Histology laboratories stain thin tissue sections on glass slides by passing them through a long series of solvents, dyes and rinses. Done by hand, this keeps a technician in the fumes and the dwell times vary. They need a benchtop automatic slide stainer that takes racks of slides, dries off the wax, runs a chosen program unattended and sets the finished racks aside.

Racks must go in and come out without opening the whole bath chamber. Users identify themselves by radio tag. Whatever holds stain or solvent must lift out for washing without tools. There is no fume duct, so the machine must filter its own vapour, and liquid must stay away from the mains parts. This is a middle-priced machine: cost matters, but reliability comes first. We expect to sell 200 a year. Processes and suppliers are open.

| Item | Target or limit |
|---|---|
| Slides | 75 to 76.2 x 25 to 26 x 1 to 1.2 mm |
| Output | at least 500 slides an hour, 20-step routine |
| Places for racks | at least 24, loading included; 4 with running water, 1 with air at up to 55 °C |
| Liquids | water, ethanol, xylene, stains; at most 650 ml a bath |
| Spill kept inside | at least 6 litres |
| Size closed | 1,350 wide, 750 deep with pipe ends, 700 mm high |
| Height opened | at most 1,050 mm, under wall cupboards |
| Mass, baths filled | at most 130 kg |
| Mains | 100 to 240 V, IEC C14 inlet, at most 400 W; IEC 61010-1 |
| Water and drain | G3/4 tap to 6 bar; 25 mm hose, by gravity |
| Force to open any part by hand | at most 30 N |

The designer's answer:

### Twenty seconds a move

Output decides the rack. A 20-step routine is 21 moves, counting the one to the unloading place. With 20 slides in a rack, 500 slides an hour means 525 moves, or 6.9 s each. Every move has four vertical strokes: down empty, up loaded, down loaded, up empty. At about 1.4 s a stroke that is 5.6 s, and 1.3 s is too little for two traverses and a drip. So I hang three 20-slide baskets in one frame, a hanger. Sixty slides at a time makes 175 moves an hour, 20.6 s each.

The part of a hanger that dips is about 70 x 98.5 mm in plan, and the bath round it is 74 x 101 mm inside at the floor. In that, 550 ml stands about 71 mm deep, and the hanger and empty baskets raise it by about 10 mm. That wets a slide nearly to its top.

With rims and finger gaps, the baths repeat every 98 mm across and 120 mm deep. Twenty-four places in one row would be 2.35 m long. Two rows would be 1,176 mm and leave 174 mm for walls, mains parts and screen. Three rows of eight would fit, but with nothing to spare. I take four rows of seven. One place is lost in the front row, between two drawers of three baths each, one for loading and one for unloading. That leaves 27 places: 20 baths, five rinses and two oven places.

### An arm that reaches in from behind

A bridge on two rails would be stiffer, but its front rail would lie in the vapour, across the opening through which baths are lifted. I put one rail behind the back wall and let a beam reach in through a slot. The X motor, belt and rail then stay outside the chamber.

The beam is a 15.9 x 25.4 mm aluminium bar. Allow 20 N for the column and a full hanger, 433 mm out from the sled: 20 x 433³ / (3 x 69,000 x 21,700) = 0.36 mm. Its own load adds about 0.15 mm. The rail sits on a 50.8 mm square tube with 4.76 mm walls, whose twist adds about 0.1 mm. The hook can go 11 mm lower than the height at which a hanger rests on its bath, so this sag is harmless. Four dowels set the beam square to the X carriage.

For the lift, a 2 mm lead screw would hold its load by itself. But a stroke, which ends below the hanger's bar, is up to 124 mm or 62 turns, 5.7 s at 650 rpm, and four would take longer than the whole 20.6 s. I choose an 8 mm lead, which takes 1.4 s. The load is about 7 N, so it turns the screw back with 7 x 8 / 2π = 9 N mm. A preloaded nut that drags with 8 N mm would leave the rest to thread friction, so I take one of 10 N mm, which keeps the hanger up without current. The load's own friction in the thread comes on top. Going up, load, drag and about 3 N mm of thread friction make 22 N mm, and the motor has about 30 N mm left at speed. The largest slides add 0.7 N, or 0.9 N mm, which leaves the drag almost no margin, and the nut's preload wears. So this needs a test with them, and a brake on the motor if the hook sinks.

The hook shifts 10 mm sideways under the hanger's 3 mm bar and rises. The bar and a 5 mm rod above it wedge in the hook, so a half-filled hanger does not tip. Raised, the hanger passes about 5 mm above a covered bath.

### Water, wax and spills

Taps above the rinse baths would stand in the hangers' way, so water comes from below. Each rinse bath pushes onto an O-ring spigot on a common manifold. The bought valve unit regulates to 1 bar and limits flow to 4 l/min, or 0.8 l/min a bath. A 2.5 mm weep hole loses about 0.2 l/min, so the bath still fills in about a minute, and it empties itself when the water stops. Overflow drops into a basin and runs out by gravity through a 25 mm pipe.

A 150 W fan heater blows under a baffle in the oven, and the air rises through a window below each basket. At 8 m³/h the rise is 150 / (0.00222 x 1.2 x 1,005) = 56 K. Wax drips into a tray that lifts out with the baffle.

Under the baths and the oven lies a welded stainless well. No screw passes its floor: the drawer runners sit on welded beds and the bath carriers hang on pegs above the brim. The right wall, a bulkhead and a pocket behind the door separate the electrical bay from the liquids; their sealed seams and slit cable grommets have yet to be tested with spilled water. Two fans draw chamber air through a carbon cartridge and out at the rear.

### Made two hundred times a year

Tools for a moulded cabinet would not pay back at 200 a year, so the cabinet is laser-cut, folded and welded sheet: powder-coated steel outside, 304 stainless where liquid reaches. Most of it is 1.5 mm. To hold the mass down I keep 1.9 mm for the plinth and 3 mm for the arm's plates and a few highly loaded brackets. Folds need reliefs and flanges long enough for the die, and threads in thin sheet are clinch nuts.

The baths are different: 4,000 a year, with as many lids, which is enough for injection moulds with draft and even walls. Solvent baths are glass-filled PBT, which stands xylene. Rinse baths hold water with traces of stain and alcohol, and are polypropylene. Baskets and lids are acetal, and an empty acetal basket sinks. Beam, tube and carriages are sawn or milled 6061 aluminium, anodised. Spigots and pins are turned. Ball guides, steppers, belts, power supply, heater, touchscreen, tag reader, runners and gas struts are bought.

The hood has a 3 mm acrylic pane bent in one piece. The whole hood weighs about 5 kg, with its centre about 275 mm from the hinge, or 13.5 N m. Two 90 N struts on a 46 mm lever give at least 8.2 N m. The hand supplies the rest at 0.57 m, at most about 9 N. Fully open, the struts' lever is 71 mm and outweighs the hood, so it stays up.

Assembly starts with the plinth and feet. The well is welded and leak-tested on its own, then fitted with the runners. The back wall comes with oven, filter box and fans, and the side walls follow. Next come the carriers, X axis, beam and column. Then I fit drawers, valve, inlet and supply, and after them top, console and door. Baths and hood go in before the side and rear covers close it.

### Against the brief

- **Slides: met.** Slots are 1.52 mm wide and 26.5 mm between bottoms at their narrowest, and a 76.2 mm slide ends 18 mm below the hanger's bar.
- **Output: to be tested.** The strokes take 5.6 s of 20.6 s. The loading drawer holds 180 slides, so at full rate someone refills it about every 22 minutes, and the test must include the arm's pause for that. Two hangers come with the machine, and a busy laboratory needs more.
- **Places: met,** 27 with five rinses and two oven places. Air at 55 °C is to be tested, because the oven's top stays open for the arm.
- **Liquids: met** at 550 ml a bath. The acrylic pane is an exception: solvent can craze it, so it is cleaned with detergent only. That keeps off neither vapour nor splashes, so the pane is still in question: a bent sample must stand up to xylene vapour and splashes, or flat safety glass must replace it, with a hood frame to suit and stronger struts. Filter performance is to be tested.
- **Spill: met.** 486 x 840 x 19 mm, less what the basin takes up, is about 6.9 litres.
- **Size: met.** 1,203 mm over the screw heads, 670 mm to the end of the hose tail, 610 mm high, and about 942 mm with the hood open.
- **Mass: met by estimate.** 99 kg dry and 14 kg of liquid make 113 kg, to be weighed.
- **Mains: met on power, missed on safety.** 9 A at 24 V is 216 W, about 260 W at the inlet. The hood, door and drawer interlocks act through firmware, and the assessor for IEC 61010-1 will question that first. A fault there can drive the arm against a hand, so before release, opening the hood or the door must cut the motors' supply through a relay, whatever the firmware does. The model doesn't have this relay. Its circuit on the control board has to be worked out: how the reed switches of hood and door hold it in, what happens if a contact sticks, and how the arm finds its place again with a hanger on the hook. The arm pauses during loading, so the screen shows when the hook is up and no hanger is due to leave its bath, and the drag of the lift's nut has to hold a hanger without current. Fire is open too: solvent vapour can reach the heater and motors, and the fans have no wire that reports a stop. How much vapour then gathers has to be worked out, and a stopped fan must cut the heater. The rest of IEC 61010-1 is to be tested.
- **Water and drain: met** by the G3/4 valve unit, which must be ordered for 6 bar, and the 25 mm pipe.
- **Opening force: hood met** at about 9 N. **Drawers to be tested;** I expect 17 N from the runners. **Door met by estimate.** Its friction stays take 2 x 20 x 71 / 147.5 = 19 N, and they keep the door from dropping, so it is the catches that must be weak. Two of 8 N would add 2 x 8 x 153.5 / 147.5 = 17 N, and the door would start at 36 N. With 3 N each it starts at 2 x 3 x 153.5 / 147.5 + 19 = 25 N, and after the first degree it needs about 19 N. The stays' friction varies, so the nuts are set with a spring balance. **Filter cover met by estimate.** It comes off only for a filter change, but the limit counts there too. Two magnets of 10 mm diameter and 10 mm length would hold with about 25 N each, or 50 N at the finger hole in its middle. So they are only 2 mm thick, each glued to an 8 mm aluminium post on the back wall. The field in the middle of their face is about 1.3 x 2 / √(5² + 2²) = 0.48 T, which pulls with 0.48² / (2 x 1.257) x 78.5 = 7 N. It is stronger toward the edge, so I allow 12 N each, which makes 24 N. They only keep the cover from tipping, as slots in the back wall carry its weight.
- **Loading and washing: met.** Racks pass through the drawers, and baths and wax tray lift out by hand. The tag reader's range in its steel opening is to be tested.
- **Reliability and cost: not shown.** The lift's nut and the Y belt, which runs in solvent vapour, need a life test, and the parts have yet to be priced.

design.py (build123d, millimetres) builds the pieces and their assembly, and ends with product, the parts list, where each made piece names the folder of its shop programs. Its other words: bodies: what moves as one, the first standing still; joins: how the copies of a body hold; joints: a tree, each at 0 in the pose drawn; stops: copies that meet at the end of a range; loops: pins that close a linkage; couples: gears, screws, belts and cables; followers: pushed along until they touch; springs: their two ends; order: each copy with the way it comes from, and how far; show: about six seconds of the product at work; along: threaded on before the wire is fixed; bends: pressed aside as the other moves; in_place: wound, tied or threaded where it sits; yearly: how many are made in a year; spec: the ratings, loads, sizes and flows of such a product; harnesses: wires and cables with their ends, holds and runs, cut to length; fills: oil, gas, sand, potting or vacuum in a vessel, not drawn. Part 1 of 4:

FILE: design.py
"""Benchtop slide stainer: a three-axis arm dips hangers of slides through four rows of baths."""
from math import asin, cos, dist, radians, sin, sqrt, tan

from build123d import *

# Most pieces that occur once are drawn in place, about the front left corner on the bench; the others about their own origin.

# Cabinet
W, D, H = 1200, 620, 600
T, LIGHT, STOUT, HEAVY, RELIEF = 1.52, 0.91, 1.9, 3.04, 0.8  # sheet gauges
PLINTH_X, SKIRT, BASE = 14, 19, 60
CREASE, LEAN, NOSE = 255, 12, 40  # the front stands upright, leans back, and rounds into the top
LEFT, RIGHT, BACK = 55, 898, 510  # chamber faces
MID, DECK, REAR = (LEFT + RIGHT) / 2, BASE + LIGHT, D - T
SILL, DOOR_LOW, DOOR_TOP, DOOR_END, DOOR_DEEP = 229, 65, 210, 976, 18  # the door stands 5 above the plinth, on surface hinges
FEET = [(x, y) for x in (135, 1135) for y in (35, D - 35)]
RIBS, BOSS_D, BOSS_L = (127, 330, 620, 834, 1135), 22, 35  # ribs lie over the feet and under the arm's stands
BOSS_Z = BASE - 2 * STOUT - BOSS_L
SIDE_SCREWS = [(351, 443), (98, 413), (25, 306), (127, 133), (274, 133), (476, 133)]
CONSOLE_X, BEZEL_W, BEZEL_T, BEZEL_LOW = 1049, 276, 10, 74  # heights on the slope count from the crease
SCREEN_W, SCREEN_H, SCREEN_UP, STRIP_W, STRIP_UP = 242, 184, 206, 237, 58
TAG, ROCKER, OVAL = (1094, 110), (1152, 109), (515, 181)
BORDER, PANE_T, PANE_LAP, WINDOW_LOW, WINDOW_END, RIB_DEEP = 27, 3, 7, 281, 395, 25
BEAD_W, BEAD_HOLES = 18, [(175 * k, 0) for k in range(-2, 3)]  # strips that clamp the pane's front and rear edges
HOOD_AXIS, HOOD_OPEN, DOOR_AXIS = (440, H + 2.5), 70, (2.5, BASE + 2.5)
STRUT_HOOD, STRUT_WALL, STAY_DOOR, STAY_WALL = (135, 572), (377, 560), (15, 140), (50, 150)  # pins (y, z)
PIN_D, PIN_SHORT, PIN_LONG, JOURNAL = 6, 8, 14, 3.4
BRAKE_T, WAVE_GAP = 1.6, 0.6  # nylon washers brake each stay; its lock nut is set to a drag of 20 N
DISC_X, DISC_D, DISC_T, DISC_SUNK = 8, 4, 2, 0.1  # each catch's magnet is sunk in its nose, so that the door strikes the case
STAY_SEAT = PIN_LONG + (JOURNAL - HEAVY) / 2 - BRAKE_T
STAY_NUT = STAY_SEAT + HEAVY + 2 * BRAKE_T + WAVE_GAP
FILTER_X, FILTER_Z, FILTER_W, FILTER_H, BOX_BACK, FANS = 522, 494.5, 475, 89, 590, (420, 624)
COVER_W, COVER_H = 562, 105
FILTER_EARS, GASKET_T, GASKET_GAP, COVER_SLOT = 249, 3, 2, (3.2, 102)
SPACER, LEDGE_LOW, LEDGE_TOP = 19, 483, 543
CORNER_TAB, CORNER_VENT = (119, 329), ((66, 87), (BACK, BACK + 2 * T), (540, 566))
LEDGE_W = SPACER + T

# Baths
PITCH_X, PITCH_Y = 98, 120
COLS, ROWS = [150 + PITCH_X * i for i in range(7)], [84 + PITCH_Y * j for j in range(4)]
SHELF, RIM, BAR_Z, BAR_D, BAR_L = 113, 222, 218, 3, 115  # troughs stand on SHELF; a hanger's bar rests at BAR_Z
ROD_D, ROD_UP = 5, 5.5  # bar and thicker rod wedge in the hook, so an unevenly filled hanger stays upright
TROUGH_W, TROUGH_L, WALL, DRAFT, FOOT_W, FOOT_L, FOOT_H, LEAD_IN = 78, 105, 2, 1, 66, 88, 13, 4
RIM_W, RIM_L, RIM_H, FLARE = 85, 114, 5, 25  # fingers go down between the rims and hook under them
LID_T, LID_DEEP, LID_STEP, LID_STACK = 1.5, 7, 4.5, (836, ROWS[2])
DECK_Y, DECK_RIM, PEG_OFF, PEG_Z = (22, BACK - 0.5), BASE + 20, 40, 98.5
OVEN_X, OVEN_Y, OVEN_LOW, BAFFLE_Z, JACKET = (COLS[0] - 42, COLS[1] + 42), (ROWS[3] - 54, ROWS[3] + 54), 84, 115, 5
WAX_X, WAX_Y = (OVEN_X[0] + 3, OVEN_X[1] - 3), (OVEN_Y[0] + 2.5, OVEN_Y[1] - 2.5)
SLOTS, SLOT_PITCH, BASKET_L, BASKET_W, BASKET_H, CRADLE_DROP = 20, 3.2, 66.5, 31, 40, 99
CRADLE_HALF = 1.5 * BASKET_W + 2 * LIGHT
DRAWERS, RUNNER_OFF, RUNNER_Y, RUNNER_L, BED, PULL = (COLS[1], COLS[5]), 162, 25, 250, 22, 150
RUNNER_Z = DECK + BED
MAGNET_OFF, MAGNET_Y, DRAWER_LOW = 26, 100, RUNNER_Z + 9.5 + T  # each drawer's magnet works a reed switch through the chamber's wall
BASIN_X, GUTTER, MAIN_TOP, MAIN_W, MAIN_H, MAIN_WALL = (298, 865), 65, 103, 38.1, 19.05, 1.6
DRAIN, FEED, LEVEL, LEAK, HEATER, PROBE = (495, 485), (591, MAIN_TOP - MAIN_H / 2), (689, 92), (262, 71), (199, 102), (262, 102)
WATER, HOSE_Y, HOSE_R, HOSE_D = (775, FEED[1]), 575, 60, 15
HOSE_BOW, HOSE_SLANT = 130, 25  # the feed hose bows out to the rear, so that it does not kink
G34, FEED_D, SPIGOT_D, SEAL_Z, JET_D, JET_Z, WASTE_D, WASTE_WALL = 26.44, 9.525, 11.8, 6, (3, 2.5), 13, 25, 2  # G3/4 is 26.44 x 1.814
SOCKET_X = -10  # off centre, so that a rinse trough turned round meets the oven or its neighbour

# Arm, as it stands over the sixth station of the front row
AX, AY, LIFT = COLS[5], ROWS[0], 97
X_RANGE, Y_RANGE, Z_RANGE = (-492, 110), (-2, 362), (-108, 17)
SPINE, BEAM_LOW, BEAM_W, BEAM_H, Y_RAIL_Z = AX + 76, 280, 15.875, 25.4, 294.5
SPINE_IN, BEAM_TOP = SPINE + HEAVY, BEAM_LOW + BEAM_H
BEAM_X = SPINE_IN + 13
SLED_T, SLED_X, SLED_BACK, TUBE, X_RAIL_Y = 9.53, AX + 132, 606, 50.8, 545
TUBE_TOP = BEAM_LOW - SLED_T - 28
PULLEY_R, BELT_T, BELT_UP, IDLER_UP, JAW, LEAD = 6.37, 1.38, 17.5, 11.15, 12.7, 8  # GT2 belts on 20 teeth, and a four-start lift screw
BELT_OFF = JAW + BELT_T / 2 + PULLEY_R
XB_Y, XB_Z, X_IDLER, X_MOTOR = SLED_BACK - BELT_OFF, TUBE_TOP + BELT_UP, 200, 985
YB_X, YB_Z, Y_IDLER, Y_MOTOR = SPINE_IN + BELT_OFF, BEAM_TOP + IDLER_UP, 66, 586
COLUMN_TOP, SCREW_X, Z_BLOCK, NUT_Z, HOOK_HALF, JOGGLE, FOOT_Z = 512, AX + 97, 421, 445, 11, 12, 274.5
MOTOR_Z, PILLAR, SENSE = COLUMN_TOP - T - 34, 35, 1  # SENSE: gap from a home sensor to its flag
PILOT, DOWEL_D, DOWEL_L, DOWEL_HOLE, CHAIN_GAP = 22, 6, 14, 5.98, 0.5  # PILOT: the boss of NEMA 11 and 17 motors
Y_CHAIN_X = BEAM_X + BEAM_W + CHAIN_GAP + 5
# ball guides: rail width and height; block width, length, top and gap; screw pattern along and across
GUIDES = {"X": (15, 15, 34, 61, 28, 4.3, 26, 26), "Y": (12, 8, 27, 45, 13, 3, 20, 20), "Z": (9, 6.5, 20, 29, 10, 2, 10, 15)}
BUFFERS = {"X": (12, 5.2, 4), "Y": (8, 3.2, 3), "Z": (8, 3.2, 3)}  # diameter, bore, height

# Electrics
BOARD_Y, BOARD_Z, BOARD_L, BOARD_H, STANDOFF = 300, 370, 170, 110, 8
PSU_X, PSU_Y, PSU_SPACER, PSU_T, PLATE_Y, INLET, LAN, EARTH = 1060, 300, 12, 3.42, REAR - T, (1110, 105), (1050, 105), (1155, 105)
PSU_Z = BASE + PSU_SPACER + PSU_T
VALVE_PLATE, MAINS_PLATE, BULKHEAD_X, BULKHEAD_Y = (735, 815), (1025, 1190), 1020, BACK - 3
GLAND_D, GLANDS = 40, {"X": (975, 190), "arm": (975, 95), "baths": (927, 150), "fans": (927, 430)}  # the widest plug passes the bare hole
LIGHT_EDGES, WALL_X, WALL_Y, LANE, CHAIN_Z, DUCT_Z, MOUNT_H = (-6, 30), RIGHT + T, BACK + T, 590, 193.5, 150, 3.5
THROW, POLES, STEM_L, PLUNGER_D, PLUNGER_TIP, SPRING_L = 16, (-4.5, 4.5), 10.5, 3, 12, 7  # in the mains switch, from the rocker's pivot
BLADE_W, BLADE_L, BLADE_T, BLADE_TILT, CONTACT_OFF, SWITCH_FLOOR = 5, 16, 0.8, 15, 6.5, 20  # its greased see-saw blades; the notches that keep them on their fulcrums are left out
SOCKETS = {  # on the control board: JST series, and the nets of the pins; AUX and OVEN are 24 V behind fuses of their own
    "J1": ("VH", "VIN GND"), "J2": ("XH", "X_1A X_1B X_2A X_2B AUX GND X_HOME"),
    "J3": ("XH", "Y_1A Y_1B Y_2A Y_2B Z_1A Z_1B Z_2A Z_2B AUX GND Y_HOME AUX GND Z_HOME"),
    "J4": ("VH", "OVEN - HEATER"), "J5": ("XH", "AUX VALVE PROBE GND +5V GND LEVEL +5V GND LEAK DRAWER1 GND"),
    "J6": ("XH", "AUX GND PANEL_TX PANEL_RX +5V GND TAG_TX TAG_RX AUX LIGHT"), "J7": ("XH", "HOOD GND DOOR GND DRAWER2 GND"), "J8": ("XH", "AUX FANS - AUX FANS")}

X, Y, Z = Vector(1, 0, 0), Vector(0, 1, 0), Vector(0, 0, 1)
CUT = Mode.SUBTRACT
SLOPE = Plane((0, 0, CREASE), X, (0, -cos(radians(LEAN)), sin(radians(LEAN))))
SIDES = ((LEFT, X), (RIGHT, -X))


def aim(at, way, across=None):
    return Location(Plane(at, x_dir=across, z_dir=way))


def grid(xs, ys, zs):
    many = lambda v: v if isinstance(v, (list, tuple)) else [v]
    return [Vector(x, y, z) for x in many(xs) for y in many(ys) for z in many(zs)]


def both(middle, half):
    return middle - half, middle + half


def swung(point, axis, angle):
    """Where a point (y, z) of the hood or door goes when that turns about +x."""
    y, z, a = point[0] - axis[0], point[1] - axis[1], radians(angle)
    return axis[0] + y * cos(a) - z * sin(a), axis[1] + y * sin(a) + z * cos(a)


def link(x, a, b):
    """The place of a link that starts on pin a and points at pin b."""
    return aim((x, *a), X, (0, b[0] - a[0], b[1] - a[1]))


def front(z, inset=0):
    return max(inset, (z - CREASE) * tan(radians(LEAN)) + inset / cos(radians(LEAN)))


def skin(inset, low, end):
    """The cabinet's side view (y, z) from the rear of the top down the front, inset from its outer face."""
    line = [(end, H - inset), (front(H - inset, inset), H - inset), (inset, CREASE - inset * tan(radians(LEAN / 2)))]
    return line[:2 + (low < CREASE)] + [(front(low, inset), low)]


STRUT_SHUT, STRUT_OPEN = dist(STRUT_WALL, STRUT_HOOD), dist(STRUT_WALL, swung(STRUT_HOOD, HOOD_AXIS, -HOOD_OPEN))
STAY_SHUT, STAY_OPEN = dist(STAY_WALL, STAY_DOOR), dist(STAY_WALL, swung(STAY_DOOR, DOOR_AXIS, 90))
LINKS = [x + way.X * (PIN_LONG + JOURNAL / 2) for x, way in SIDES]
HEEL_Y, HEEL_Z = swung((2, 17), (0, 0), -THROW)  # where either end of the rocker lands in its case
FULCRUM = (PLUNGER_TIP * cos(radians(THROW / 2 + BLADE_TILT)) + PLUNGER_D / 2 + BLADE_T) / cos(radians(BLADE_TILT))

# Places of the pieces that repeat
RIB_PLACES = [Pos(x, D / 2, BASE - STOUT) for x in RIBS]
STANDS = [Pos(x - 19, BACK + T, BASE) for x in (RIBS[0], RIBS[3])]
BEDS = [Pos(x, RUNNER_Y, DECK) for c in DRAWERS for x in both(c, RUNNER_OFF)]
RUNNERS = [Pos(0, 0, BED) * p for p in BEDS]
TRAYS = [Pos(x, ROWS[0], SHELF) for x in DRAWERS]
CARRIERS = [Pos(MID, y, SHELF) for y in ROWS[1:3]]
DECK_ENDS = [Pos(x, 0, 0) for x in (LEFT, RIGHT - T)]
SPIGOTS = [Pos(x + SOCKET_X, ROWS[3], MAIN_TOP) for x in COLS[2:]]
WET_SENSORS = [(aim((LEVEL[0], BACK - 3, LEVEL[1]), Y), T), (aim((LEAK[0], DECK_Y[1], LEAK[1]), Y), LIGHT)]  # in the basin and the deck, with their sheet
# one idle bath is covered; the lids of the others wait beside the third row
LIDS = [Pos(COLS[0], ROWS[1], RIM)] + [Pos(*LID_STACK, SHELF + LID_DEEP + LID_STEP * k) for k in range(19)]
BEADS = [SLOPE.location * Pos(MID, (WINDOW_LOW - BEAD_W / 2 - CREASE) / cos(radians(LEAN))) * Rot(180, 0, 0), Pos(MID, WINDOW_END + BEAD_W / 2, H) * Rot(180, 0, 0)]
PANE_HOLES = [p * Pos(*s) for p in BEADS for s in BEAD_HOLES]
# the sled's dowels bear on the side of the beam and on the X block's datum face (HGH15: 39.4 long between its end caps), which squares the arm
DOWELS = grid(BEAM_X + BEAM_W + DOWEL_D / 2, (522, 586), BEAM_LOW - SLED_T) + grid(both(SLED_X, 17), X_RAIL_Y + (GUIDES["X"][2] + DOWEL_D) / 2, BEAM_LOW - DOWEL_L)
REEDS = [aim((WALL_X, 105, 572), X, Y), aim((935, 22 + T, 120), Y, Z)] + [aim((x - way.X * T, MAGNET_Y, DRAWER_LOW + 5), -way, Z) for x, way in SIDES]
BASIN_ENDS = [aim((x, ROWS[3] + 2, DECK), Z, way) for x, way in zip(BASIN_X, (-X, X))]
LEDGES = [aim((x, 304, (LEDGE_LOW + LEDGE_TOP) / 2), Z, way) for x, way in SIDES]
CATCHES = [aim((x, 16 + T, 216), Z * way.X, way) for x, way in SIDES]
SWITCH = Pos(ROCKER[0], 0, ROCKER[1])
STEMS, BLADES = [Pos(x, 0, 0) * Rot(THROW / 2 - 90, 0, 0) for x in POLES], [Pos(x, FULCRUM, 0) * Rot(-BLADE_TILT, 0, 0) for x in POLES]
LUGS = [aim((x + way.X * (PIN_LONG - PIN_SHORT - HEAVY), T, STAY_DOOR[1]), Z * way.X, way) for x, way in SIDES]
HINGES = [Pos(x, *DOOR_AXIS) for x in (270, 760)] + [Pos(x, *HOOD_AXIS) for x in both(MID, 346)]
LEAVES = HINGES[:2] + [p * Rot(180, 0, 0) for p in HINGES[2:]]
PANELS = [Pos(x, 0, 0) for x in (0, W - T)]
MOTORS = [aim((X_MOTOR, XB_Y, TUBE_TOP), Z, -Y), aim((YB_X, Y_MOTOR, YB_Z + BELT_UP), -Z, X)]
Z_MOTOR, LEAD_NUT, VALVE = Pos(SCREW_X, AY, MOTOR_Z), Pos(SCREW_X, AY, NUT_Z + 9), Pos(WATER[0], PLATE_Y, WATER[1])
IDLERS = [Pos(X_IDLER, XB_Y, XB_Z - IDLER_UP), Pos(YB_X, Y_IDLER, BEAM_TOP)]
JAWS = [aim((SLED_X, SLED_BACK, XB_Z), -Y, X), aim((SPINE_IN, AY + 10, YB_Z), X, Y)]
PILLARS = [aim((SPINE_IN, AY + 21, z), X) for z in (345, 400)]
# each sensor swivels on its screw to set the gap; the flags are the chain bracket's foot, the spine's foot and a tab of the rear hook
SENSORS = [aim((SLED_X + X_RANGE[1] + 9, X_RAIL_Y + TUBE / 2, CHAIN_Z + SENSE + 4), Y, X),
           aim((BEAM_X + BEAM_W, AY + Y_RANGE[1] + 18, FOOT_Z + HEAVY + SENSE + 4), X, Y),
           aim((SCREW_X - 1, AY + HOOK_HALF + HEAVY + SENSE + 4, MOTOR_Z - HEAVY), -Z, -X)]
EARTHS = {"Service plate-1": (aim((EARTH[0], REAR, EARTH[1]), -Y), T), "Plinth-1": (aim((1085, 470, BASE - STOUT), Z), STOUT),
          "Right frame-1": (aim((W - T, 200, 105), -X), T)}  # studs, and the sheet that each is pressed into
BOX_FLANGE, FAN_PLACES = Pos(FILTER_X, WALL_Y, FILTER_Z), [aim((x, BOX_BACK, FILTER_Z), Y, X) for x in FANS]
HANGERS = [Pos(AX, AY, BAR_Z + LIFT), Pos(COLS[0], AY, BAR_Z)]
BASKETS = [p * Pos(0, k * (BASKET_W + 0.3), LIGHT - CRADLE_DROP) for p in HANGERS for k in (-1, 0, 1)]
SLOT_X = [(k - (SLOTS - 1) / 2) * SLOT_PITCH for k in range(SLOTS)]
BOARD = aim((RIGHT + T + STANDOFF - T, BOARD_Y, BOARD_Z), X, Y)
BOARD_HOLES = [(x, y) for x in (0, *both(0, BOARD_L / 2 - 5)) for y in both(0, BOARD_H / 2 - 5)]
LIGHT_BOARD = SLOPE.location * Pos(CONSOLE_X, STRIP_UP, -STANDOFF - 1.6)
LIGHT_HOLES = [(x, 24) for x in (-105, 0, 105)]
SCREEN = SLOPE.location * Pos(CONSOLE_X, SCREEN_UP, -T)
SCREEN_STUDS = [(x, y) for x in both(0, SCREEN_W / 2 + 8) for y in both(0, SCREEN_H / 2 - 12)]
RAILS = {"X": aim((SLED_X, X_RAIL_Y, TUBE_TOP), Z, X), "Y": aim((BEAM_X, AY, Y_RAIL_Z), -X, Y), "Z": aim((SPINE, AY, Z_BLOCK), -X, Z)}
RAIL_ENDS = {k: (r[0] - (GUIDES[k][3] + BUFFERS[k][0]) / 2, r[1] + (GUIDES[k][3] + BUFFERS[k][0]) / 2) for k, r in zip("XYZ", (X_RANGE, Y_RANGE, Z_RANGE))}
# energy chains: frame at the bend's centre (x along the runs, z toward the moving one); radius, width, height, wall; fixed and moving run
CHAINS = {"X": (aim((495, LANE, (BASE + CHAIN_Z + 15) / 2), Z, X), (CHAIN_Z - BASE) / 2, 16, 15, 2, 69, SLED_X - 499),
          "Y": (aim((Y_CHAIN_X, AY - 4, FOOT_Z + 11), -Z, Y), 15, 10, 8, 1.2, 200, 16)}
TIES = {  # adhesive tie mounts: the copy that one is stuck on, its place, that face's normal, the way of the bundle
    **{f"mains {n}": ("Plinth-1", (1145, y, BASE), Z, Y) for n, y in enumerate((505, 380, 255, 130), 1)},
    **{f"lan {n}": ("Plinth-1", (960, y, BASE), Z, Y) for n, y in enumerate((400, 320), 1)}, "supply 3": ("Plinth-1", (985, 140, BASE), Z, X),
    **{f"floor {n}": ("Plinth-1", (x, LANE, BASE), Z, -X) for n, x in enumerate((860, 720, 580), 1)},
    **{name: ("Right wall-1", (WALL_X, y, z), X, way) for name, y, z, way in (
        ("supply 1", 238, 250, Z), ("supply 2", 170, 130, Z), ("wet 1", 320, 250, Z), ("wet 2", 380, DUCT_Z + 20, Y), ("wet 3", 455, DUCT_Z, Y), ("X", 410, 275, Z),
        ("arm 1", 450, 382, Y), ("arm 2", 475, 270, Z), ("fans 1", 380, 460, Y), ("fans 2", 455, 440, Y), ("front", 150, 370, Y), ("hood", 160, 490, Z), ("door", 100, 240, Z))},
    "tag tie": ("Right wall-1", (980, 22 + T, 170), Y, X),
    **{f"back {n}": ("Back wall-1", (x, WALL_Y, DUCT_Z), Y, X) for n, x in enumerate((745, 605, 465, 325, 185), 1)},
    **{f"left {n}": ("Left wall-1", (LEFT - T, y, DUCT_Z), -X, Y) for n, y in enumerate((470, 325, 180), 1)},
    **{f"fans {n}": ("Box flange-1", (x, WALL_Y + T, 428), Y, X) for n, x in enumerate((810, 670, 530), 3)},
}
ARM_TIES = {
    "X home": ("X beam-1", (935, X_RAIL_Y, TUBE_TOP - TUBE), -Z, Y), "X chain": ("Chain bracket-1", (SLED_X + 5, LANE, CHAIN_Z), Z, -X),
    "sled": ("Sled-1", (SLED_X + 2, 545, BEAM_LOW), Z, Y), "Y chain": ("Spine-1", (Y_CHAIN_X, AY + 20.5, FOOT_Z), -Z, -Y),
    **{f"beam {n}": ("Y beam-1", (BEAM_X + BEAM_W, y, BEAM_TOP - 6.4), X, -Y) for n, y in enumerate((500, 395, 292), 1)},
    **{f"spine {n}": ("Spine-1", (SPINE, AY + 21.5, z), -X, Z) for n, z in enumerate((305, Z_BLOCK), 1)},
}
MOUNTS = {f"{piece}-{n}": (key, *tie) for piece, ties in (("Tie mount", TIES), ("Small mount", ARM_TIES)) for n, (key, tie) in enumerate(ties.items(), 1)}


def on(places, *points):
    return [(p * Pos(*point)).position for p in places for point in points]


def rail_screws(k, first, pitch, count, seat):
    """Rails come with holes every 60 (HGH15), 25 (MGN12) or 20 mm (MGN9), and are cut so that the end stops stand clear of these."""
    return on([RAILS[k]], *[(first + pitch * i, 0, seat) for i in range(count)])


def stop_screws(k):
    return on([RAILS[k]], *[(s, 0, GUIDES[k][1] + BUFFERS[k][2]) for s in RAIL_ENDS[k]])


def block_screws(k, plate):
    top, _, along, across = GUIDES[k][4:]
    return on([RAILS[k]], *[(x, y, top + plate) for x in both(0, along / 2) for y in both(0, across / 2)])


# Screw joints: name: (screw, the way its head faces, seats, pieces that it passes, the piece that holds its thread).
# B is a button head ISO 7380, C a cap head ISO 4762, K a knurled head DIN 653. Those on the arm and its drives are set in thread locker.
# The coat is masked under the heads, so each cover is earthed through its screws.
SCREWS = {
    "beds": ("B4x8", Z, on(RUNNERS, (0, 14, 1.2), (0, RUNNER_L - 20, 1.2)), ["Runner"], "Runner bed"),
    "wall feet": ("B4x8", Z, grid((LEFT - 12, RIGHT + 12), (70, 270, 470), BASE + T) + grid((300, 500, 700), BACK + 12, BASE + T),
                  ["Left wall", "Right wall", "Back wall"], "Plinth"),
    "left corner": ("B3x6", -Y, grid(LEFT + 33, BACK, (150, 350, 420, 525)) + grid(CORNER_TAB[0], BACK, CORNER_TAB[1]), ["Back wall"], "Left wall"),
    "right corner": ("B3x6", -Y, grid(RIGHT - 12, BACK, (130, 250, 390, 570)), ["Back wall"], "Right wall"),
    "left pegs": ("C4x8", X, on(CARRIERS, *grid(LEFT + T - MID, both(0, PEG_OFF), PEG_Z - SHELF)), ["Deck end"], "Left wall"),  # the carriers hang on these heads
    "right pegs": ("C4x8", -X, on(CARRIERS, *grid(RIGHT - T - MID, both(0, PEG_OFF), PEG_Z - SHELF)), ["Deck end"], "Right wall"),
    "left ledge": ("B3x25", X, on(LEDGES[:1], *grid(LEDGE_W, (-185, 185), (-12, 12))), ["Ledge", "Spacer"], "Left wall"),
    "right ledge": ("B3x25", -X, on(LEDGES[1:], *grid(LEDGE_W, (-185, 185), (-12, 12))), ["Ledge", "Spacer"], "Right wall"),
    "hatch": ("B3x6", X, grid(LEFT + T, (110, 480), (240, 339)), ["Hatch"], "Left wall"),
    "left catch": ("B3x16", X, on(CATCHES[:1], (12, 14, 0), (12, 32, 0)), ["Catch"], "Left wall"),
    "right catch": ("B3x16", -X, on(CATCHES[1:], (12, 14, 0), (12, 32, 0)), ["Catch"], "Right wall"),
    "heater": ("B3x6", Y, grid(both(HEATER[0], 36), BACK + T + 2, HEATER[1]), ["Heater"], "Back wall"),
    "fans": ("B3x30", Y, on(FAN_PLACES, *grid(both(0, 35.75), both(0, 35.75), 25)), ["Fan"], "Filter box"),
    "filter box": ("B3x6", -Y, grid(both(FILTER_X, 296), BACK, 522) + grid(both(FILTER_X, 171), BACK, 417), ["Back wall"], "Box flange"),
    "filter": ("K4x8", -Y, grid(both(FILTER_X, FILTER_EARS), BACK - GASKET_GAP - 2, FILTER_Z), ["Filter"], "Back wall"),
    "stand feet": ("B4x12", Z, on(STANDS, (19, 20, HEAVY), (19, 48, HEAVY)), ["Stand", "Plinth"], "Plinth rib"),
    "stand fronts": ("B3x6", Y, on(STANDS, (19, HEAVY, 35), (19, HEAVY, 95)), ["Stand"], "Back wall"),
    "stand tops": ("B4x8", -Z, on(STANDS, *grid(19, (21, 46), TUBE_TOP - TUBE - BASE - HEAVY)), ["Stand"], "X beam"),
    "X rail": ("C4x16", Z, rail_screws("X", -490, 60, 11, 9.7), ["X rail"], "X beam"),
    "X buffers": ("C5x25", Z, stop_screws("X"), ["X rail", "X buffer"], "X beam"),
    "motor plate": ("B4x8", Z, grid((935, 951), both(X_RAIL_Y, 14), TUBE_TOP + HEAVY), ["Motor plate"], "X beam"),
    "idler plate": ("B4x12", Z, grid(X_IDLER, both(X_RAIL_Y, 14), XB_Z - IDLER_UP), ["Idler plate"], "X beam"),
    "X motor": ("B3x6", Z, on(MOTORS[:1], *grid(both(0, 15.5), both(0, 15.5), HEAVY)), ["Motor plate"], "Motor"),
    "X idler": ("B4x25", Z, on(IDLERS[:1], (0, 0, IDLER_UP + 4.35)), ["Idler hub"], "Idler plate"),
    "X sensor": ("B3x12", Y, on(SENSORS[:1], (6, 0, 8)), ["Home sensor"], "X beam"),
    "sled": ("C4x14", Z, block_screws("X", SLED_T), ["Sled"], "X block"),
    "beam": ("C5x20", -Z, grid(BEAM_X + BEAM_W / 2, (521, 598), BEAM_LOW - SLED_T), ["Sled"], "Y beam"),
    "motor stand": ("B4x12", Z, grid(SLED_X + 12, (576, 596), BEAM_LOW + HEAVY), ["Motor stand"], "Sled"),
    "chain bracket": ("B4x12", Y, grid(both(SLED_X - 6, 8), SLED_BACK + HEAVY, BEAM_LOW - SLED_T / 2), ["Chain bracket"], "Sled"),
    "X chain fixed": ("B3x6", Z, grid(558, LANE, BASE + 2), ["X chain"], "Plinth"),
    "X chain moving": ("B3x6", Z, grid(SLED_X - 10, LANE, CHAIN_Z + 2), ["X chain"], "Chain bracket"),
    "Y chain fixed": ("B3x6", X, grid(BEAM_X + BEAM_W + CHAIN_GAP + 1.2, AY + 190, FOOT_Z + 17), ["Y chain"], "Y beam"),
    "Y chain moving": ("B3x4", -Z, grid(Y_CHAIN_X, AY + 6, FOOT_Z - 1.2), ["Y chain"], "Spine"),
    "X clamp": ("B3x20", Y, on(JAWS[:1], (0, -5, -HEAVY), (0, 5, -HEAVY)), ["Chain bracket", "Belt jaw"], "Belt cap"),
    "Y motor": ("B3x6", -Z, on(MOTORS[1:], *grid(both(0, 15.5), both(0, 15.5), HEAVY)), ["Motor stand"], "Motor"),
    "Y rail": ("C3x10", -X, rail_screws("Y", 30, 75, 5, 3.5), ["Y rail"], "Y beam"),
    "Y buffers": ("B3x16", -X, stop_screws("Y"), ["Y rail", "Buffer"], "Y beam"),
    "Y idler": ("B4x25", Z, on(IDLERS[1:], (0, 0, IDLER_UP + 4.35)), ["Idler hub"], "Y beam"),
    "Y sensor": ("B3x12", X, on(SENSORS[1:2], (6, 0, 8)), ["Home sensor"], "Y beam"),
    "beam cover": ("B3x25", -Z, grid(BEAM_X + 10, (55, 497), BEAM_LOW - SPACER - T), ["Beam cover", "Spacer"], "Y beam"),
    "spine": ("B3x6", -X, block_screws("Y", HEAVY), ["Spine"], "Y block"),
    "Y clamp": ("B3x20", -X, on(JAWS[1:], (0, -5, -HEAVY), (0, 5, -HEAVY)), ["Spine", "Belt jaw"], "Belt cap"),
    "Z rail": ("C3x6", -X, rail_screws("Z", -95.5, 60, 3, 3), ["Z rail"], "Spine"),
    "Z buffers": ("B3x12", -X, stop_screws("Z"), ["Z rail", "Buffer"], "Spine"),
    "Z motor": ("C2.5x6", -Z, grid(both(SCREW_X, 11.5), both(AY, 11.5), MOTOR_Z - HEAVY), ["Spine"], "Z motor"),
    "Z sensor": ("B3x12", -Z, on(SENSORS[2:], (6, 0, 8)), ["Home sensor"], "Spine"),
    "Z carriage": ("B3x10", -X, block_screws("Z", 7.5), ["Z carriage"], "Z block"),
    "front finger": ("B3x10", -Y, grid(SPINE - 13.75, AY - HOOK_HALF - HEAVY, both(Z_BLOCK, 12)), ["Hook"], "Z carriage"),
    "rear finger": ("B3x10", Y, grid(SPINE - 13.75, AY + HOOK_HALF + HEAVY, both(Z_BLOCK, 12)), ["Hook"], "Z carriage"),
    "front nut": ("B3x10", -Y, grid(both(SCREW_X, 6.5), AY - HOOK_HALF - HEAVY, NUT_Z - 1), ["Hook"], "Nut block"),
    "rear nut": ("B3x10", Y, grid(both(SCREW_X, 6.5), AY + HOOK_HALF + HEAVY, NUT_Z - 1), ["Hook"], "Nut block"),
    "lead nut": ("B3x10", Z, grid(SCREW_X, both(AY, 7), NUT_Z + 9), ["Lead nut"], "Nut block"),
    "column cover": ("B3x6", X, on(PILLARS, (0, 0, PILLAR + T)), ["Column cover"], "Pillar"),
    "drawer 1": ("B3x6", Z, on(RUNNERS[:2], (0, 35, 9.5 + T), (0, 100, 9.5 + T)), ["Drawer"], "Runner slide"),
    "drawer 2": ("B3x6", Z, on(RUNNERS[2:], (0, 35, 9.5 + T), (0, 100, 9.5 + T)), ["Drawer"], "Runner slide"),
    "valve": ("B4x8", Y, grid(both(WATER[0], 24), REAR, WATER[1]), ["Valve plate"], "Valve"),
    "valve plate": ("B4x8", Z, grid(both(WATER[0], 23), REAR - 12, BASE + T), ["Valve plate"], "Plinth"),
    "inlet": ("B3x6", Y, grid(both(INLET[0], 20), REAR + 3, INLET[1]), ["Inlet"], "Service plate"),
    "lan": ("B3x6", Y, grid(both(LAN[0], 14), REAR, LAN[1]), ["Service plate"], "LAN socket"),
    "service plate": ("B4x8", Z, grid((1080, 1178), REAR - 12, BASE + T), ["Service plate"], "Plinth"),
    "supply": ("B4x6", -Z, grid(both(PSU_X, 25), both(PSU_Y, 75), PSU_Z - PSU_T), ["Supply plate"], "Supply"),  # it allows 3 of depth
    "supply plate": ("B4x20", Z, grid(PSU_X, PSU_Y - 117, PSU_Z) + grid(both(PSU_X, 40), PSU_Y + 117, PSU_Z), ["Supply plate"], "Plinth"),
    "board": ("B3x6", X, on([BOARD], *[(x, y, 1.6) for x, y in BOARD_HOLES]), ["Control board"], "Standoff"),
    "light": ("B3x6", -SLOPE.z_dir, on([LIGHT_BOARD], *LIGHT_HOLES), ["Light board"], "Standoff"),
    "top left": ("B3x6", -X, grid(LEFT - T, (460, 492), H - 12), ["Left wall"], "Top cover"),
    "top right": ("B3x6", X, grid(RIGHT + T, (460, 492), H - 12), ["Right wall"], "Top cover"),
    "top": ("B3x6", Z, grid((200, MID, 753), BACK + 12, H), ["Top cover"], "Back wall"),
    "cheek top": ("B3x6", Z, grid(LEFT - 8, (250, 480), H), ["Cheek"], "Left wall"),
    "console top": ("B3x6", Z, grid(RIGHT + 8, (250, 480), H), ["Console"], "Right wall"),
    "cheek foot": ("B3x6", -Z, grid(25, (80, 310, 540), BASE - STOUT), ["Plinth"], "Left frame"),
    "frame foot": ("B3x6", -Z, grid(W - 25, (80, 310, 540), BASE - STOUT), ["Plinth"], "Right frame"),
    "console foot": ("B3x6", -Z, grid((995, 1090), 12, BASE - STOUT), ["Plinth"], "Console"),
    "left panel": ("B3x6", -X, [Vector(0, *p) for p in SIDE_SCREWS], ["Side panel"], "Left frame"),
    "right panel": ("B3x6", X, [Vector(W, *p) for p in SIDE_SCREWS], ["Side panel"], "Right frame"),
    "rear left": ("B3x6", -X, grid(0, D - 16, (133, 417, 548)), ["Rear cover"], "Left frame"),
    "rear right": ("B3x6", X, grid(W, D - 16, (133, 417, 548)), ["Rear cover"], "Right frame"),
    "rear top": ("B3x6", Y, grid((200, MID, 753), D, H - 12), ["Rear cover"], "Top cover"),
    "door leaves": ("B3x6", -Z, on(LEAVES[:2], (-6, 9.5, 1), (6, 9.5, 1)), ["Hinge leaf"], "Door"),
    "door hinges": ("B3x6", Z, on(HINGES[:2], (-22, 9.5, -1), (22, 9.5, -1)), ["Hinge"], "Plinth"),
    "hood leaves": ("B3x6", Z, on(LEAVES[2:], (-6, 9.5, 1), (6, 9.5, 1)), ["Hinge leaf"], "Hood frame"),
    "hood hinges": ("B3x6", Z, on(HINGES[2:], (-22, 9.5, -1), (22, 9.5, -1)), ["Hinge"], "Top cover"),
    "pane": ("B3x12", Z, on(BEADS[1:], *BEAD_HOLES), ["Hood frame"], "Pane nut"),
}
CLEARANCE, PITCH = {2.5: 2.9, 3: 3.4, 4: 4.5, 5: 5.5}, {2.5: 0.45, 3: 0.5, 4: 0.7, 5: 0.8}
# Thin sheet holds its threads in clinch nuts
CLINCH = {3: (4.2, 6.3, 1.5), 4: (5.4, 7.9, 2)}  # shank, body, height
THIN = {"Plinth": STOUT, "Plinth rib": STOUT} | dict.fromkeys(("Left wall", "Right wall", "Back wall", "Runner bed", "Filter box", "Box flange", "Service plate", "Top cover",
                                                              "Left frame", "Right frame", "Console", "Door", "Hood frame"), T)
GRIPS = {"beds": 1.2, "filter": GASKET_GAP + 2, "supply plate": PSU_Z - BASE, "fans": 25, "heater": 2, "inlet": 3, "X chain fixed": 2, "stand feet": HEAVY + STOUT, "stand fronts": HEAVY,
         "left ledge": LEDGE_W, "right ledge": LEDGE_W, "left catch": 12, "right catch": 12, "cheek foot": STOUT, "frame foot": STOUT, "console foot": STOUT,
         "door leaves": 1.5, "door hinges": 1.5, "hood leaves": 1.5, "hood hinges": 1.5}  # what a screw clamps, where that is not one sheet
HOLDER_COPIES = {"beds": (1, 1, 2, 2, 3, 3, 4, 4), "stand feet": (1, 1, 4, 4)}


def size_of(screw):
    return [float(v) for v in screw[1:].split("x")]


def clinch_nuts(d):
    """The joint, the copy and the place of each nut of one size."""
    return [(joint, f"{holder}-{n}", aim(seat - way * (GRIPS.get(joint, T) + THIN[holder]), -way))
            for joint, (screw, way, spots, _, holder) in SCREWS.items() if holder in THIN and size_of(screw)[0] == d
            for seat, n in zip(spots, HOLDER_COPIES.get(joint, [1] * len(spots)))]


def screw_holes(name, place=Location()):
    """Clearance holes, threads and clinch holes of the screws that meet this piece, and the hole for its earth stud."""
    cutters = [stud * Solid.make_cylinder(1.99, t) for copy, (stud, t) in EARTHS.items() if copy == name + "-1"]
    for screw, way, seats, passes, holder in SCREWS.values():
        d, length = size_of(screw)
        if name in passes:
            cutters += [aim(s, -way) * Solid.make_cylinder(CLEARANCE[d] / 2, length) for s in seats]
        if name == holder:
            cutters += [aim(s, -way) * Solid.make_cylinder((CLINCH[d][0] if name in THIN else d) / 2, length + 2.5 * PITCH[d]) for s in seats]
    add([place.inverse() * c for c in cutters], mode=CUT)


def block(xs, ys, zs, mode=Mode.ADD):
    add(Pos(xs[0], ys[0], zs[0]) * Solid.make_box(xs[1] - xs[0], ys[1] - ys[0], zs[1] - zs[0]), mode=mode)


def rod(at, way, d, length, mode=Mode.ADD):
    add(aim(at, way) * Solid.make_cylinder(d / 2, length), mode=mode)


def strip(plane, points, length, t=T, radii=()):
    """Folded sheet on the left of a line of points. Inside radii are one thickness, unless radii gives the line's own."""
    left = [(b[0] - a[0]) * (c[1] - b[1]) > (b[1] - a[1]) * (c[0] - b[0]) for a, b, c in zip(points, points[1:], points[2:])]
    with BuildSketch(plane) as section:
        with BuildLine():
            FilletPolyline(*points, radius=[*radii, *[t + t * turn for turn in left[len(radii):]]])
            offset(amount=t, side=Side.LEFT)
        make_face()
    add(Solid.extrude(section.sketch.face(), plane.z_dir * length))


def flange(a, b, out, up, height, t=T):
    """Folds the edge a to b of a plate's outer face toward up, with a relief at each end; out points off the plate."""
    along, length, relief = out.cross(up), dist(a, b), 2 * t + RELIEF
    plane = Plane(min(Vector(a), Vector(b), key=along.dot), out, along)
    reliefs = [plane * Pos(-relief, 0, end) * Solid.make_box(relief, t, relief) for end in (0, length - relief)]
    add([plane * Pos(-2 * t, 0, 0) * Solid.make_box(2 * t, t, length), *reliefs], mode=CUT)
    bend = Solid.make_cylinder(2 * t, length - 2 * relief, angle=90) - Solid.make_cylinder(t, length)
    leg = Solid.make_box(t, height - 2 * t, length - 2 * t - 0.4)
    add([plane * Pos(-2 * t, 2 * t, relief) * Rot(0, 0, -90) * bend, plane * Pos(-t, 2 * t, t + 0.2) * leg])


def tray(xs, ys, level, up, height, t=T):
    """A plate with all four edges folded."""
    block(xs, ys, sorted((level, level + up.Z * t)))
    for y, out in zip(ys, (-Y, Y)):
        flange((xs[0], y, level), (xs[1], y, level), out, up, height, t)
    for x, out in zip(xs, (-X, X)):
        flange((x, ys[0], level), (x, ys[1], level), out, up, height, t)


def side_view(inset, low, end, rest):
    """A face bounded by the cabinet's front and top, and by the points of rest."""
    line = skin(inset, low, end)
    with BuildSketch() as view:
        with BuildLine():
            FilletPolyline(*line, radius=[NOSE - inset, 2 * T - min(inset, T)][:len(line) - 2])
            Polyline(line[-1], *rest, line[0])
        make_face()
    return view.sketch


def bar_notch(x, y, z, length):
    """The vee in which a hanger's bar lies, with the bar's axis at z."""
    vee = Face(Wire.make_polygon([(0, 0, 0), (10, 0, 10), (-10, 0, 10)]))
    add(Pos(x, y - length / 2, z - BAR_D / sqrt(2)) * Solid.extrude(vee, Y * length), mode=CUT)


# ---- Plinth and chamber

def make_plinth():
    with BuildPart() as p:
        tray((PLINTH_X, W), (0, D), BASE, -Z, BASE - SKIRT, STOUT)
        rod((*DRAIN, BASE), -Z, 38, STOUT, CUT)
        for x in (WATER[0], 930):
            rod((x, 565, BASE), -Z, 10, STOUT, CUT)  # a leak runs out here, short of the bulkhead
        block(both(DRAIN[0], WASTE_D / 2 + 1), (D - STOUT, D), (SKIRT, 45), CUT)  # way out for the drain pipe
        screw_holes("Plinth")
    return p.part


def make_plinth_rib():
    with BuildPart() as p:
        strip(Plane.XZ.offset(8 - D / 2), [(25, -27), (25, 0), (-25, 0), (-25, -27)], D - 16, STOUT)
        screw_holes("Plinth rib", RIB_PLACES[0])
    return p.part


def make_foot_boss():
    with BuildPart() as p:
        Cylinder(BOSS_D / 2, BOSS_L, align=(Align.CENTER, Align.CENTER, Align.MIN))
        Hole(5)
    return p.part


def make_deck():  # with its ends and the drain welded in, a tight well of 7 litres under the baths
    y0, y1 = DECK_Y
    with BuildPart() as p:
        strip(Plane.YZ.offset(LEFT + T), [(y0, DECK_RIM), (y0, BASE), (y1, BASE), (y1, DECK_RIM)], RIGHT - LEFT - 2 * T, LIGHT)
        rod((*DRAIN, BASE), Z, 28.2, LIGHT, CUT)
        rod((LEAK[0], y1, LEAK[1]), -Y, 8.4, LIGHT, CUT)
    return p.part


def make_deck_end():
    with BuildPart() as p:
        block((0, T), DECK_Y, (BASE, PEG_Z + 8.5))
        screw_holes("Deck end", DECK_ENDS[0])
    return p.part


def make_wall(name, x, inward):
    left, out = inward.X > 0, -inward
    with BuildPart() as p:
        with BuildSketch(Plane.YZ.offset(x)):
            add(side_view(T, BASE if left else SILL + 1, BACK + 2 * T, [(22, SILL + 1), (22, BASE)] * (not left) + [(BACK + 2 * T, BASE)]))
            with Locations(STRUT_WALL, STAY_WALL):
                Circle(PIN_D / 2 + 0.1, mode=CUT)
            if left:
                with Locations((295, 289.5)):
                    RectangleRounded(350, 80, 5, mode=CUT)  # port to a coverslipper
            else:
                with Locations(*[(BOARD_Y + u, BOARD_Z + v) for u, v in BOARD_HOLES]):
                    Circle(2.1, mode=CUT)
        extrude(amount=T, dir=out)
        flange((x, 22, BASE), (x, BACK - 4, BASE), -Z, out, 20)
        flange((x, 120, H - T), (x, BACK - 4, H - T), Z, out, 18)
        flange((x + out.X * T, BACK + 2 * T, BASE), (x + out.X * T, BACK + 2 * T, H - T), Y, inward, 45 if left else 22)
        if left:
            block((x + 40, CORNER_TAB[0] + 9), (WALL_Y, WALL_Y + T), both(CORNER_TAB[1], 9))
            block(*CORNER_VENT, CUT)
        else:
            flange((x, 22, BASE), (x, 22, SILL + 1), -Y, out, 100)  # shuts the electrical bay behind the door
            block((x + 2 * T, x + 100), (22, 22 + T), (BASE, BASE + 2 * T))
        screw_holes(name)
    return p.part


def make_left_wall():
    return make_wall("Left wall", LEFT, X)


def make_right_wall():
    return make_wall("Right wall", RIGHT, -X)


# Right wall, bulkhead and door pocket part the electrical bay from water and vapour; the sealant in their seams is left out

def make_bulkhead():
    with BuildPart() as p:
        strip(Plane.XY.offset(BASE), [(WALL_X, BULKHEAD_Y), (BULKHEAD_X, BULKHEAD_Y), (BULKHEAD_X, REAR)], H - T - BASE)
        for x, z in GLANDS.values():
            rod((x, BULKHEAD_Y, z), Y, GLAND_D, T, CUT)
    return p.part


def make_door_pocket():
    x, top = DOOR_END + 4, SILL + 1
    with BuildPart() as p:
        strip(Plane.XZ.offset(-22), [(x, BASE + 2), (x, top), (RIGHT, top)], 22 - T)
        for zs in ((BASE, BASE + 4), (DOOR_TOP - 11, top)):
            block((DOOR_END, x), (T, 2 * T + 0.2), zs, CUT)  # for the console's foot and the groove end
    return p.part


def make_back_wall():
    with BuildPart() as p:
        with BuildSketch(Plane.XZ.offset(-BACK)):
            with Locations((MID, (BASE + H - T) / 2)):
                Rectangle(RIGHT - LEFT - 4, H - T - BASE)
            with Locations((533, 307)):
                RectangleRounded(706, 60, 2, mode=CUT)  # travel slot
            with Locations((FILTER_X, FILTER_Z)):
                RectangleRounded(FILTER_W, FILTER_H, 2, mode=CUT)
                with GridLocations(COVER_W - T, 1, 2, 1):
                    Rectangle(*COVER_SLOT, mode=CUT)  # for the filter cover's edges
            with Locations(HEATER), GridLocations(8, 1, 7, 1):
                SlotOverall(22, 5, rotation=90, mode=CUT)
            for at, d in ((FEED, 12), (LEVEL, 16), (LEAK, 16), (PROBE, CLINCH[4][0])):
                with Locations(at):
                    Circle(d / 2, mode=CUT)
        extrude(amount=-T)
        flange((280, BACK, BASE), (750, BACK, BASE), -Z, Y, 20)
        flange((105, BACK, H - T), (848, BACK, H - T), Z, Y, 20)
        block(*CORNER_VENT, CUT)
        screw_holes("Back wall")
    return p.part


def make_ledge():
    half = (LEDGE_TOP - LEDGE_LOW) / 2
    with BuildPart() as p:
        strip(Plane.XZ.offset(-204), [(0, -half), (LEDGE_W, -half), (LEDGE_W, half), (0, half)], 408)
        screw_holes("Ledge", LEDGES[0])
    return p.part


def make_hatch():
    with BuildPart() as p:
        with BuildSketch(Plane.YZ.offset(LEFT)), Locations((295, 289.5)):
            RectangleRounded(390, 115, 3)
        extrude(amount=T)
        screw_holes("Hatch")
    return p.part


def make_filter_box():
    with BuildPart() as p:
        tray(both(0, FILTER_W / 2 + 2), both(0, FILTER_H / 2 + T), 0, -Z, BOX_BACK - WALL_Y - T)
        with Locations(*[(x - FILTER_X, 0) for x in FANS]):
            Hole(35)
        screw_holes("Filter box", aim((FILTER_X, BOX_BACK, FILTER_Z), Y, X))
    return p.part


def make_box_flange():
    with BuildPart() as p:
        with BuildSketch(Plane.XZ):
            with Locations((0, -12)):
                RectangleRounded(612, 150, 5)
            RectangleRounded(FILTER_W, FILTER_H, 2, mode=CUT)
            with GridLocations(2 * FILTER_EARS, 1, 2, 1):
                Circle(5, mode=CUT)  # clears the nuts of the thumb screws
            with GridLocations(COVER_W - T, 1, 2, 1):
                Rectangle(*COVER_SLOT, mode=CUT)
        extrude(amount=-T)
        screw_holes("Box flange", BOX_FLANGE)
    return p.part


def make_filter_gasket():  # closed-cell
    with BuildPart() as p:
        with BuildSketch(Plane.XZ):
            RectangleRounded(FILTER_W + 12, FILTER_H + 12, 4)
            RectangleRounded(FILTER_W, FILTER_H, 2, mode=CUT)
        extrude(amount=GASKET_T)
    return p.part


def make_filter_cover():
    with BuildPart() as p:
        with BuildSketch(Plane.XZ):
            Rectangle(COVER_W, COVER_H)
            with Locations((0, 11)):
                RectangleRounded(27, 45, 1.5, mode=CUT)  # finger hole
        extrude(amount=-T)
        for s in (-1, 1):
            flange(*grid(s * COVER_W / 2, 0, both(0, COVER_H / 2)), X * s, Y, 15)
    return p.part


def make_magnet_post():  # holds a thin magnet out to the filter cover
    return turned([(5, 0), (5, 8)])


OVEN_WALL = [(OVEN_X[0], BACK), (OVEN_X[0], OVEN_Y[0]), (OVEN_X[1], OVEN_Y[0]), (OVEN_X[1], BACK)]


def make_oven():
    with BuildPart() as p:
        strip(Plane.XY.offset(OVEN_LOW), OVEN_WALL, RIM - OVEN_LOW, radii=[JACKET, JACKET])
        for x in COLS[:2]:
            bar_notch(x, OVEN_Y[0], BAR_Z, 10)
    return p.part


def make_oven_floor():
    with BuildPart() as p:
        block((OVEN_X[0] - JACKET, OVEN_X[1] + JACKET), (OVEN_Y[0] - JACKET, BACK), (OVEN_LOW - T, OVEN_LOW))
    return p.part


def make_oven_jacket():  # foil-faced insulation
    with BuildPart() as p:
        strip(Plane.XY.offset(OVEN_LOW + 3), OVEN_WALL[::-1], RIM - OVEN_LOW - 13, JACKET)
    return p.part


def make_oven_bar():  # its foot roofs the heater's slots, so the air must pass the baffle
    y = OVEN_Y[1] - T
    with BuildPart() as p:
        strip(Plane.YZ.offset(OVEN_X[0] + T), [(y, RIM), (y, BAFFLE_Z - 1), (BACK, BAFFLE_Z - 1)], OVEN_X[1] - OVEN_X[0] - 2 * T)
        for x in COLS[:2]:
            bar_notch(x, y, BAR_Z, 10)
    return p.part


def make_wax_tray():  # lifts out with the baffle, whose legs close its ends
    y0, y1 = WAX_Y
    with BuildPart() as p:
        strip(Plane.YZ.offset(WAX_X[0] + LIGHT), [(y0, OVEN_LOW + 7), (y0, OVEN_LOW), (y1, OVEN_LOW), (y1, OVEN_LOW + 7)], WAX_X[1] - WAX_X[0] - 2 * LIGHT, LIGHT)
    return p.part


def make_oven_baffle():  # under each basket a window lets hot air up between the slides, and wax down
    x0, x1 = WAX_X
    with BuildPart() as p:
        strip(Plane.XZ.offset(-WAX_Y[1]), [(x1, OVEN_LOW), (x1, BAFFLE_Z), (x0, BAFFLE_Z), (x0, OVEN_LOW)], WAX_Y[1] - WAX_Y[0], LIGHT)
        with BuildSketch(Plane.XY.offset(BAFFLE_Z)), Locations(*[(x, ROWS[3]) for x in COLS[:2]]), GridLocations(1, BASKET_W - 1, 1, 3):
            RectangleRounded(62, 22, 4)
        extrude(amount=-LIGHT, mode=CUT)
    return p.part


# ---- Outer covers

def make_frame(name, x, inward):
    with BuildPart() as p:
        with BuildSketch(Plane.YZ.offset(x)):
            add(side_view(T, BASE, D - 4, [(D - 4, BASE)]))
            for at, size in (((345, 285), (440, 260)), ((355, 515), (420, 90))):
                with Locations(at):
                    RectangleRounded(*size, 15, mode=CUT)
        extrude(amount=T, dir=inward)
        flange((x, 30, BASE), (x, D - 30, BASE), -Z, inward, 31)
        screw_holes(name)
    return p.part


def make_left_frame():
    return make_frame("Left frame", T, X)

def make_right_frame():
    return make_frame("Right frame", W - T, -X)


def make_side_panel():
    with BuildPart() as p:
        with BuildSketch(Plane.YZ):
            add(side_view(0, BASE, D - 31, [(D - 31, BASE)]))
        extrude(amount=T)
        screw_holes("Side panel")
    return p.part


def make_cheek():
    with BuildPart() as p:
        strip(Plane.YZ.offset(T), skin(0, BASE, REAR), LEFT - 0.5 - T, radii=[NOSE])
        screw_holes("Cheek")
    return p.part


def make_console():
    with BuildPart() as p:
        strip(Plane.YZ.offset(RIGHT + 0.5), skin(0, BASE, REAR), W - T - RIGHT - 0.5, radii=[NOSE])
        with BuildSketch(Plane.XZ):
            with Locations((DOOR_END + 0.5, SILL)):
                Rectangle(100, SILL, align=Align.MAX)
            with Locations((1013, (DOOR_TOP + SILL) / 2)):
                SlotOverall(120, SILL - DOOR_TOP)  # the door's finger groove runs out here
            with Locations(TAG):
                RectangleRounded(35, 35, 2)
            with Locations(ROCKER):
                Rectangle(22.2, 42.2)
        extrude(amount=-T, mode=CUT)
        with BuildSketch(SLOPE):
            with Locations((CONSOLE_X, SCREEN_UP)):
                RectangleRounded(SCREEN_W + 1, SCREEN_H + 1, 4.5)
                with Locations(*SCREEN_STUDS):
                    Circle(1.49)
            with Locations((CONSOLE_X, STRIP_UP)):
                Rectangle(STRIP_W, 8)
                with Locations(*LIGHT_HOLES):
                    Circle(2.1)
        extrude(amount=-T, mode=CUT)
        flange((DOOR_END + 0.5, 0, BASE), (W - T, 0, BASE), -Z, Y, 20)
        screw_holes("Console")
    return p.part


def make_bezel():  # its edges are rounded and polished by hand, and drawn square
    low = CREASE + BEZEL_LOW * cos(radians(LEAN)) + BEZEL_T * sin(radians(LEAN))
    with BuildPart() as p:
        strip(Plane.YZ.offset(CONSOLE_X - BEZEL_W / 2), skin(-BEZEL_T, low, D - 30), BEZEL_W, BEZEL_T, [NOSE + BEZEL_T])
        fillet([e for e in p.edges().sort_by(Axis.Z) if abs(e.length - BEZEL_T) < 0.01][:2], 20)
        with BuildSketch(SLOPE), Locations((CONSOLE_X, SCREEN_UP)):
            RectangleRounded(SCREEN_W + 1, SCREEN_H + 1, 4.5)
        extrude(amount=BEZEL_T, mode=CUT)
    return p.part


def make_diffuser():
    with BuildPart() as p:
        with BuildSketch():
            RectangleRounded(STRIP_W + 14, 20, 2)
        extrude(amount=-3)
    return p.part


def make_tag_target():
    with BuildPart() as p:
        with BuildSketch(Plane.XZ):
            RectangleRounded(43, 43, 4)
        extrude(amount=1.5)
    return p.part


def make_groove_end():
    with BuildPart() as p:
        block((DOOR_END + 0.5, 1083), (T, 2 * T), (DOOR_TOP - 10, SILL + 10))
    return p.part


def make_top_cover():
    y = HOOD_AXIS[0] + 1.5
    with BuildPart() as p:
        block((LEFT, RIGHT), (y, REAR), (H - T, H))
        flange((LEFT, y, H), (RIGHT, y, H), -Y, -Z, 15)
        flange((LEFT, REAR, H), (RIGHT, REAR, H), Y, -Z, 20)
        for x, inward in SIDES:
            flange((x, y, H), (x, BACK - 2, H), -inward, -Z, 20)
        screw_holes("Top cover")
    return p.part


def make_rear_cover():
    with BuildPart() as p:
        with BuildSketch(Plane.XZ.offset(-D)):  # openings
            Polygon((0, BASE), (W, BASE), (W, H), (0, H), align=None)
            for x0, x1 in (VALVE_PLATE, MAINS_PLATE):
                with Locations((x0 + 5, BASE)):
                    Rectangle(x1 - x0 - 15, 82, align=Align.MIN, mode=CUT)
            with Locations(*[(x, FILTER_Z) for x in FANS], (HEATER[0], 120), (INLET[0], 200), (INLET[0], 500)), GridLocations(10, 1, 8, 1):
                SlotOverall(70, 5, rotation=90, mode=CUT)
        extrude(amount=T)
        for x, out in ((0, -X), (W, X)):
            flange((x, D, BASE), (x, D, H), out, -Y, 30)
        screw_holes("Rear cover")
    return p.part


def rear_plate(xs):
    strip(Plane.YZ.offset(xs[0]), [(REAR - 18, BASE), (REAR, BASE), (REAR, 150)], xs[1] - xs[0])


def make_valve_plate():
    with BuildPart() as p:
        rear_plate(VALVE_PLATE)
        rod((WATER[0], REAR, WATER[1]), -Y, 28, T, CUT)
        screw_holes("Valve plate")
    return p.part


def make_service_plate():
    with BuildPart() as p:
        rear_plate(MAINS_PLATE)
        with BuildSketch(Plane.XZ.offset(-REAR)):
            for at, size in ((INLET, (27.5, 31.5)), (LAN, (16, 16))):
                with Locations(at):
                    Rectangle(*size)
        extrude(amount=T, mode=CUT)
        screw_holes("Service plate")
    return p.part


def make_supply_plate():  # comes out upward with the supply on it
    with BuildPart() as p:
        with BuildSketch(Plane.XY.offset(PSU_Z)), Locations((PSU_X, PSU_Y)):
            RectangleRounded(115, 250, 5)
        extrude(amount=-PSU_T)
        screw_holes("Supply plate")
    return p.part


# ---- Hood and door

def make_hood_frame():
    x0, x1, y = LEFT + 1, RIGHT - 1, HOOD_AXIS[0] - 1.5
    with BuildPart() as p:
        strip(Plane.YZ.offset(x0), [(y, H - 15), *skin(0, SILL, y), (12, SILL)], x1 - x0, radii=[2 * T, NOSE])
        with BuildSketch(SLOPE.offset(1)), Locations((MID, (WINDOW_LOW - CREASE) / cos(radians(LEAN)))):
            RectangleRounded(x1 - x0 - 2 * BORDER, 200, 25, align=(Align.CENTER, Align.MIN))
        extrude(amount=-5, mode=CUT)
        block((x0 + BORDER, x1 - BORDER), (0, WINDOW_END), (400, H), CUT)
        add([stud * Solid.make_cylinder(1.49, T) for stud in PANE_HOLES[:5]], mode=CUT)
        screw_holes("Hood frame")
    return p.part
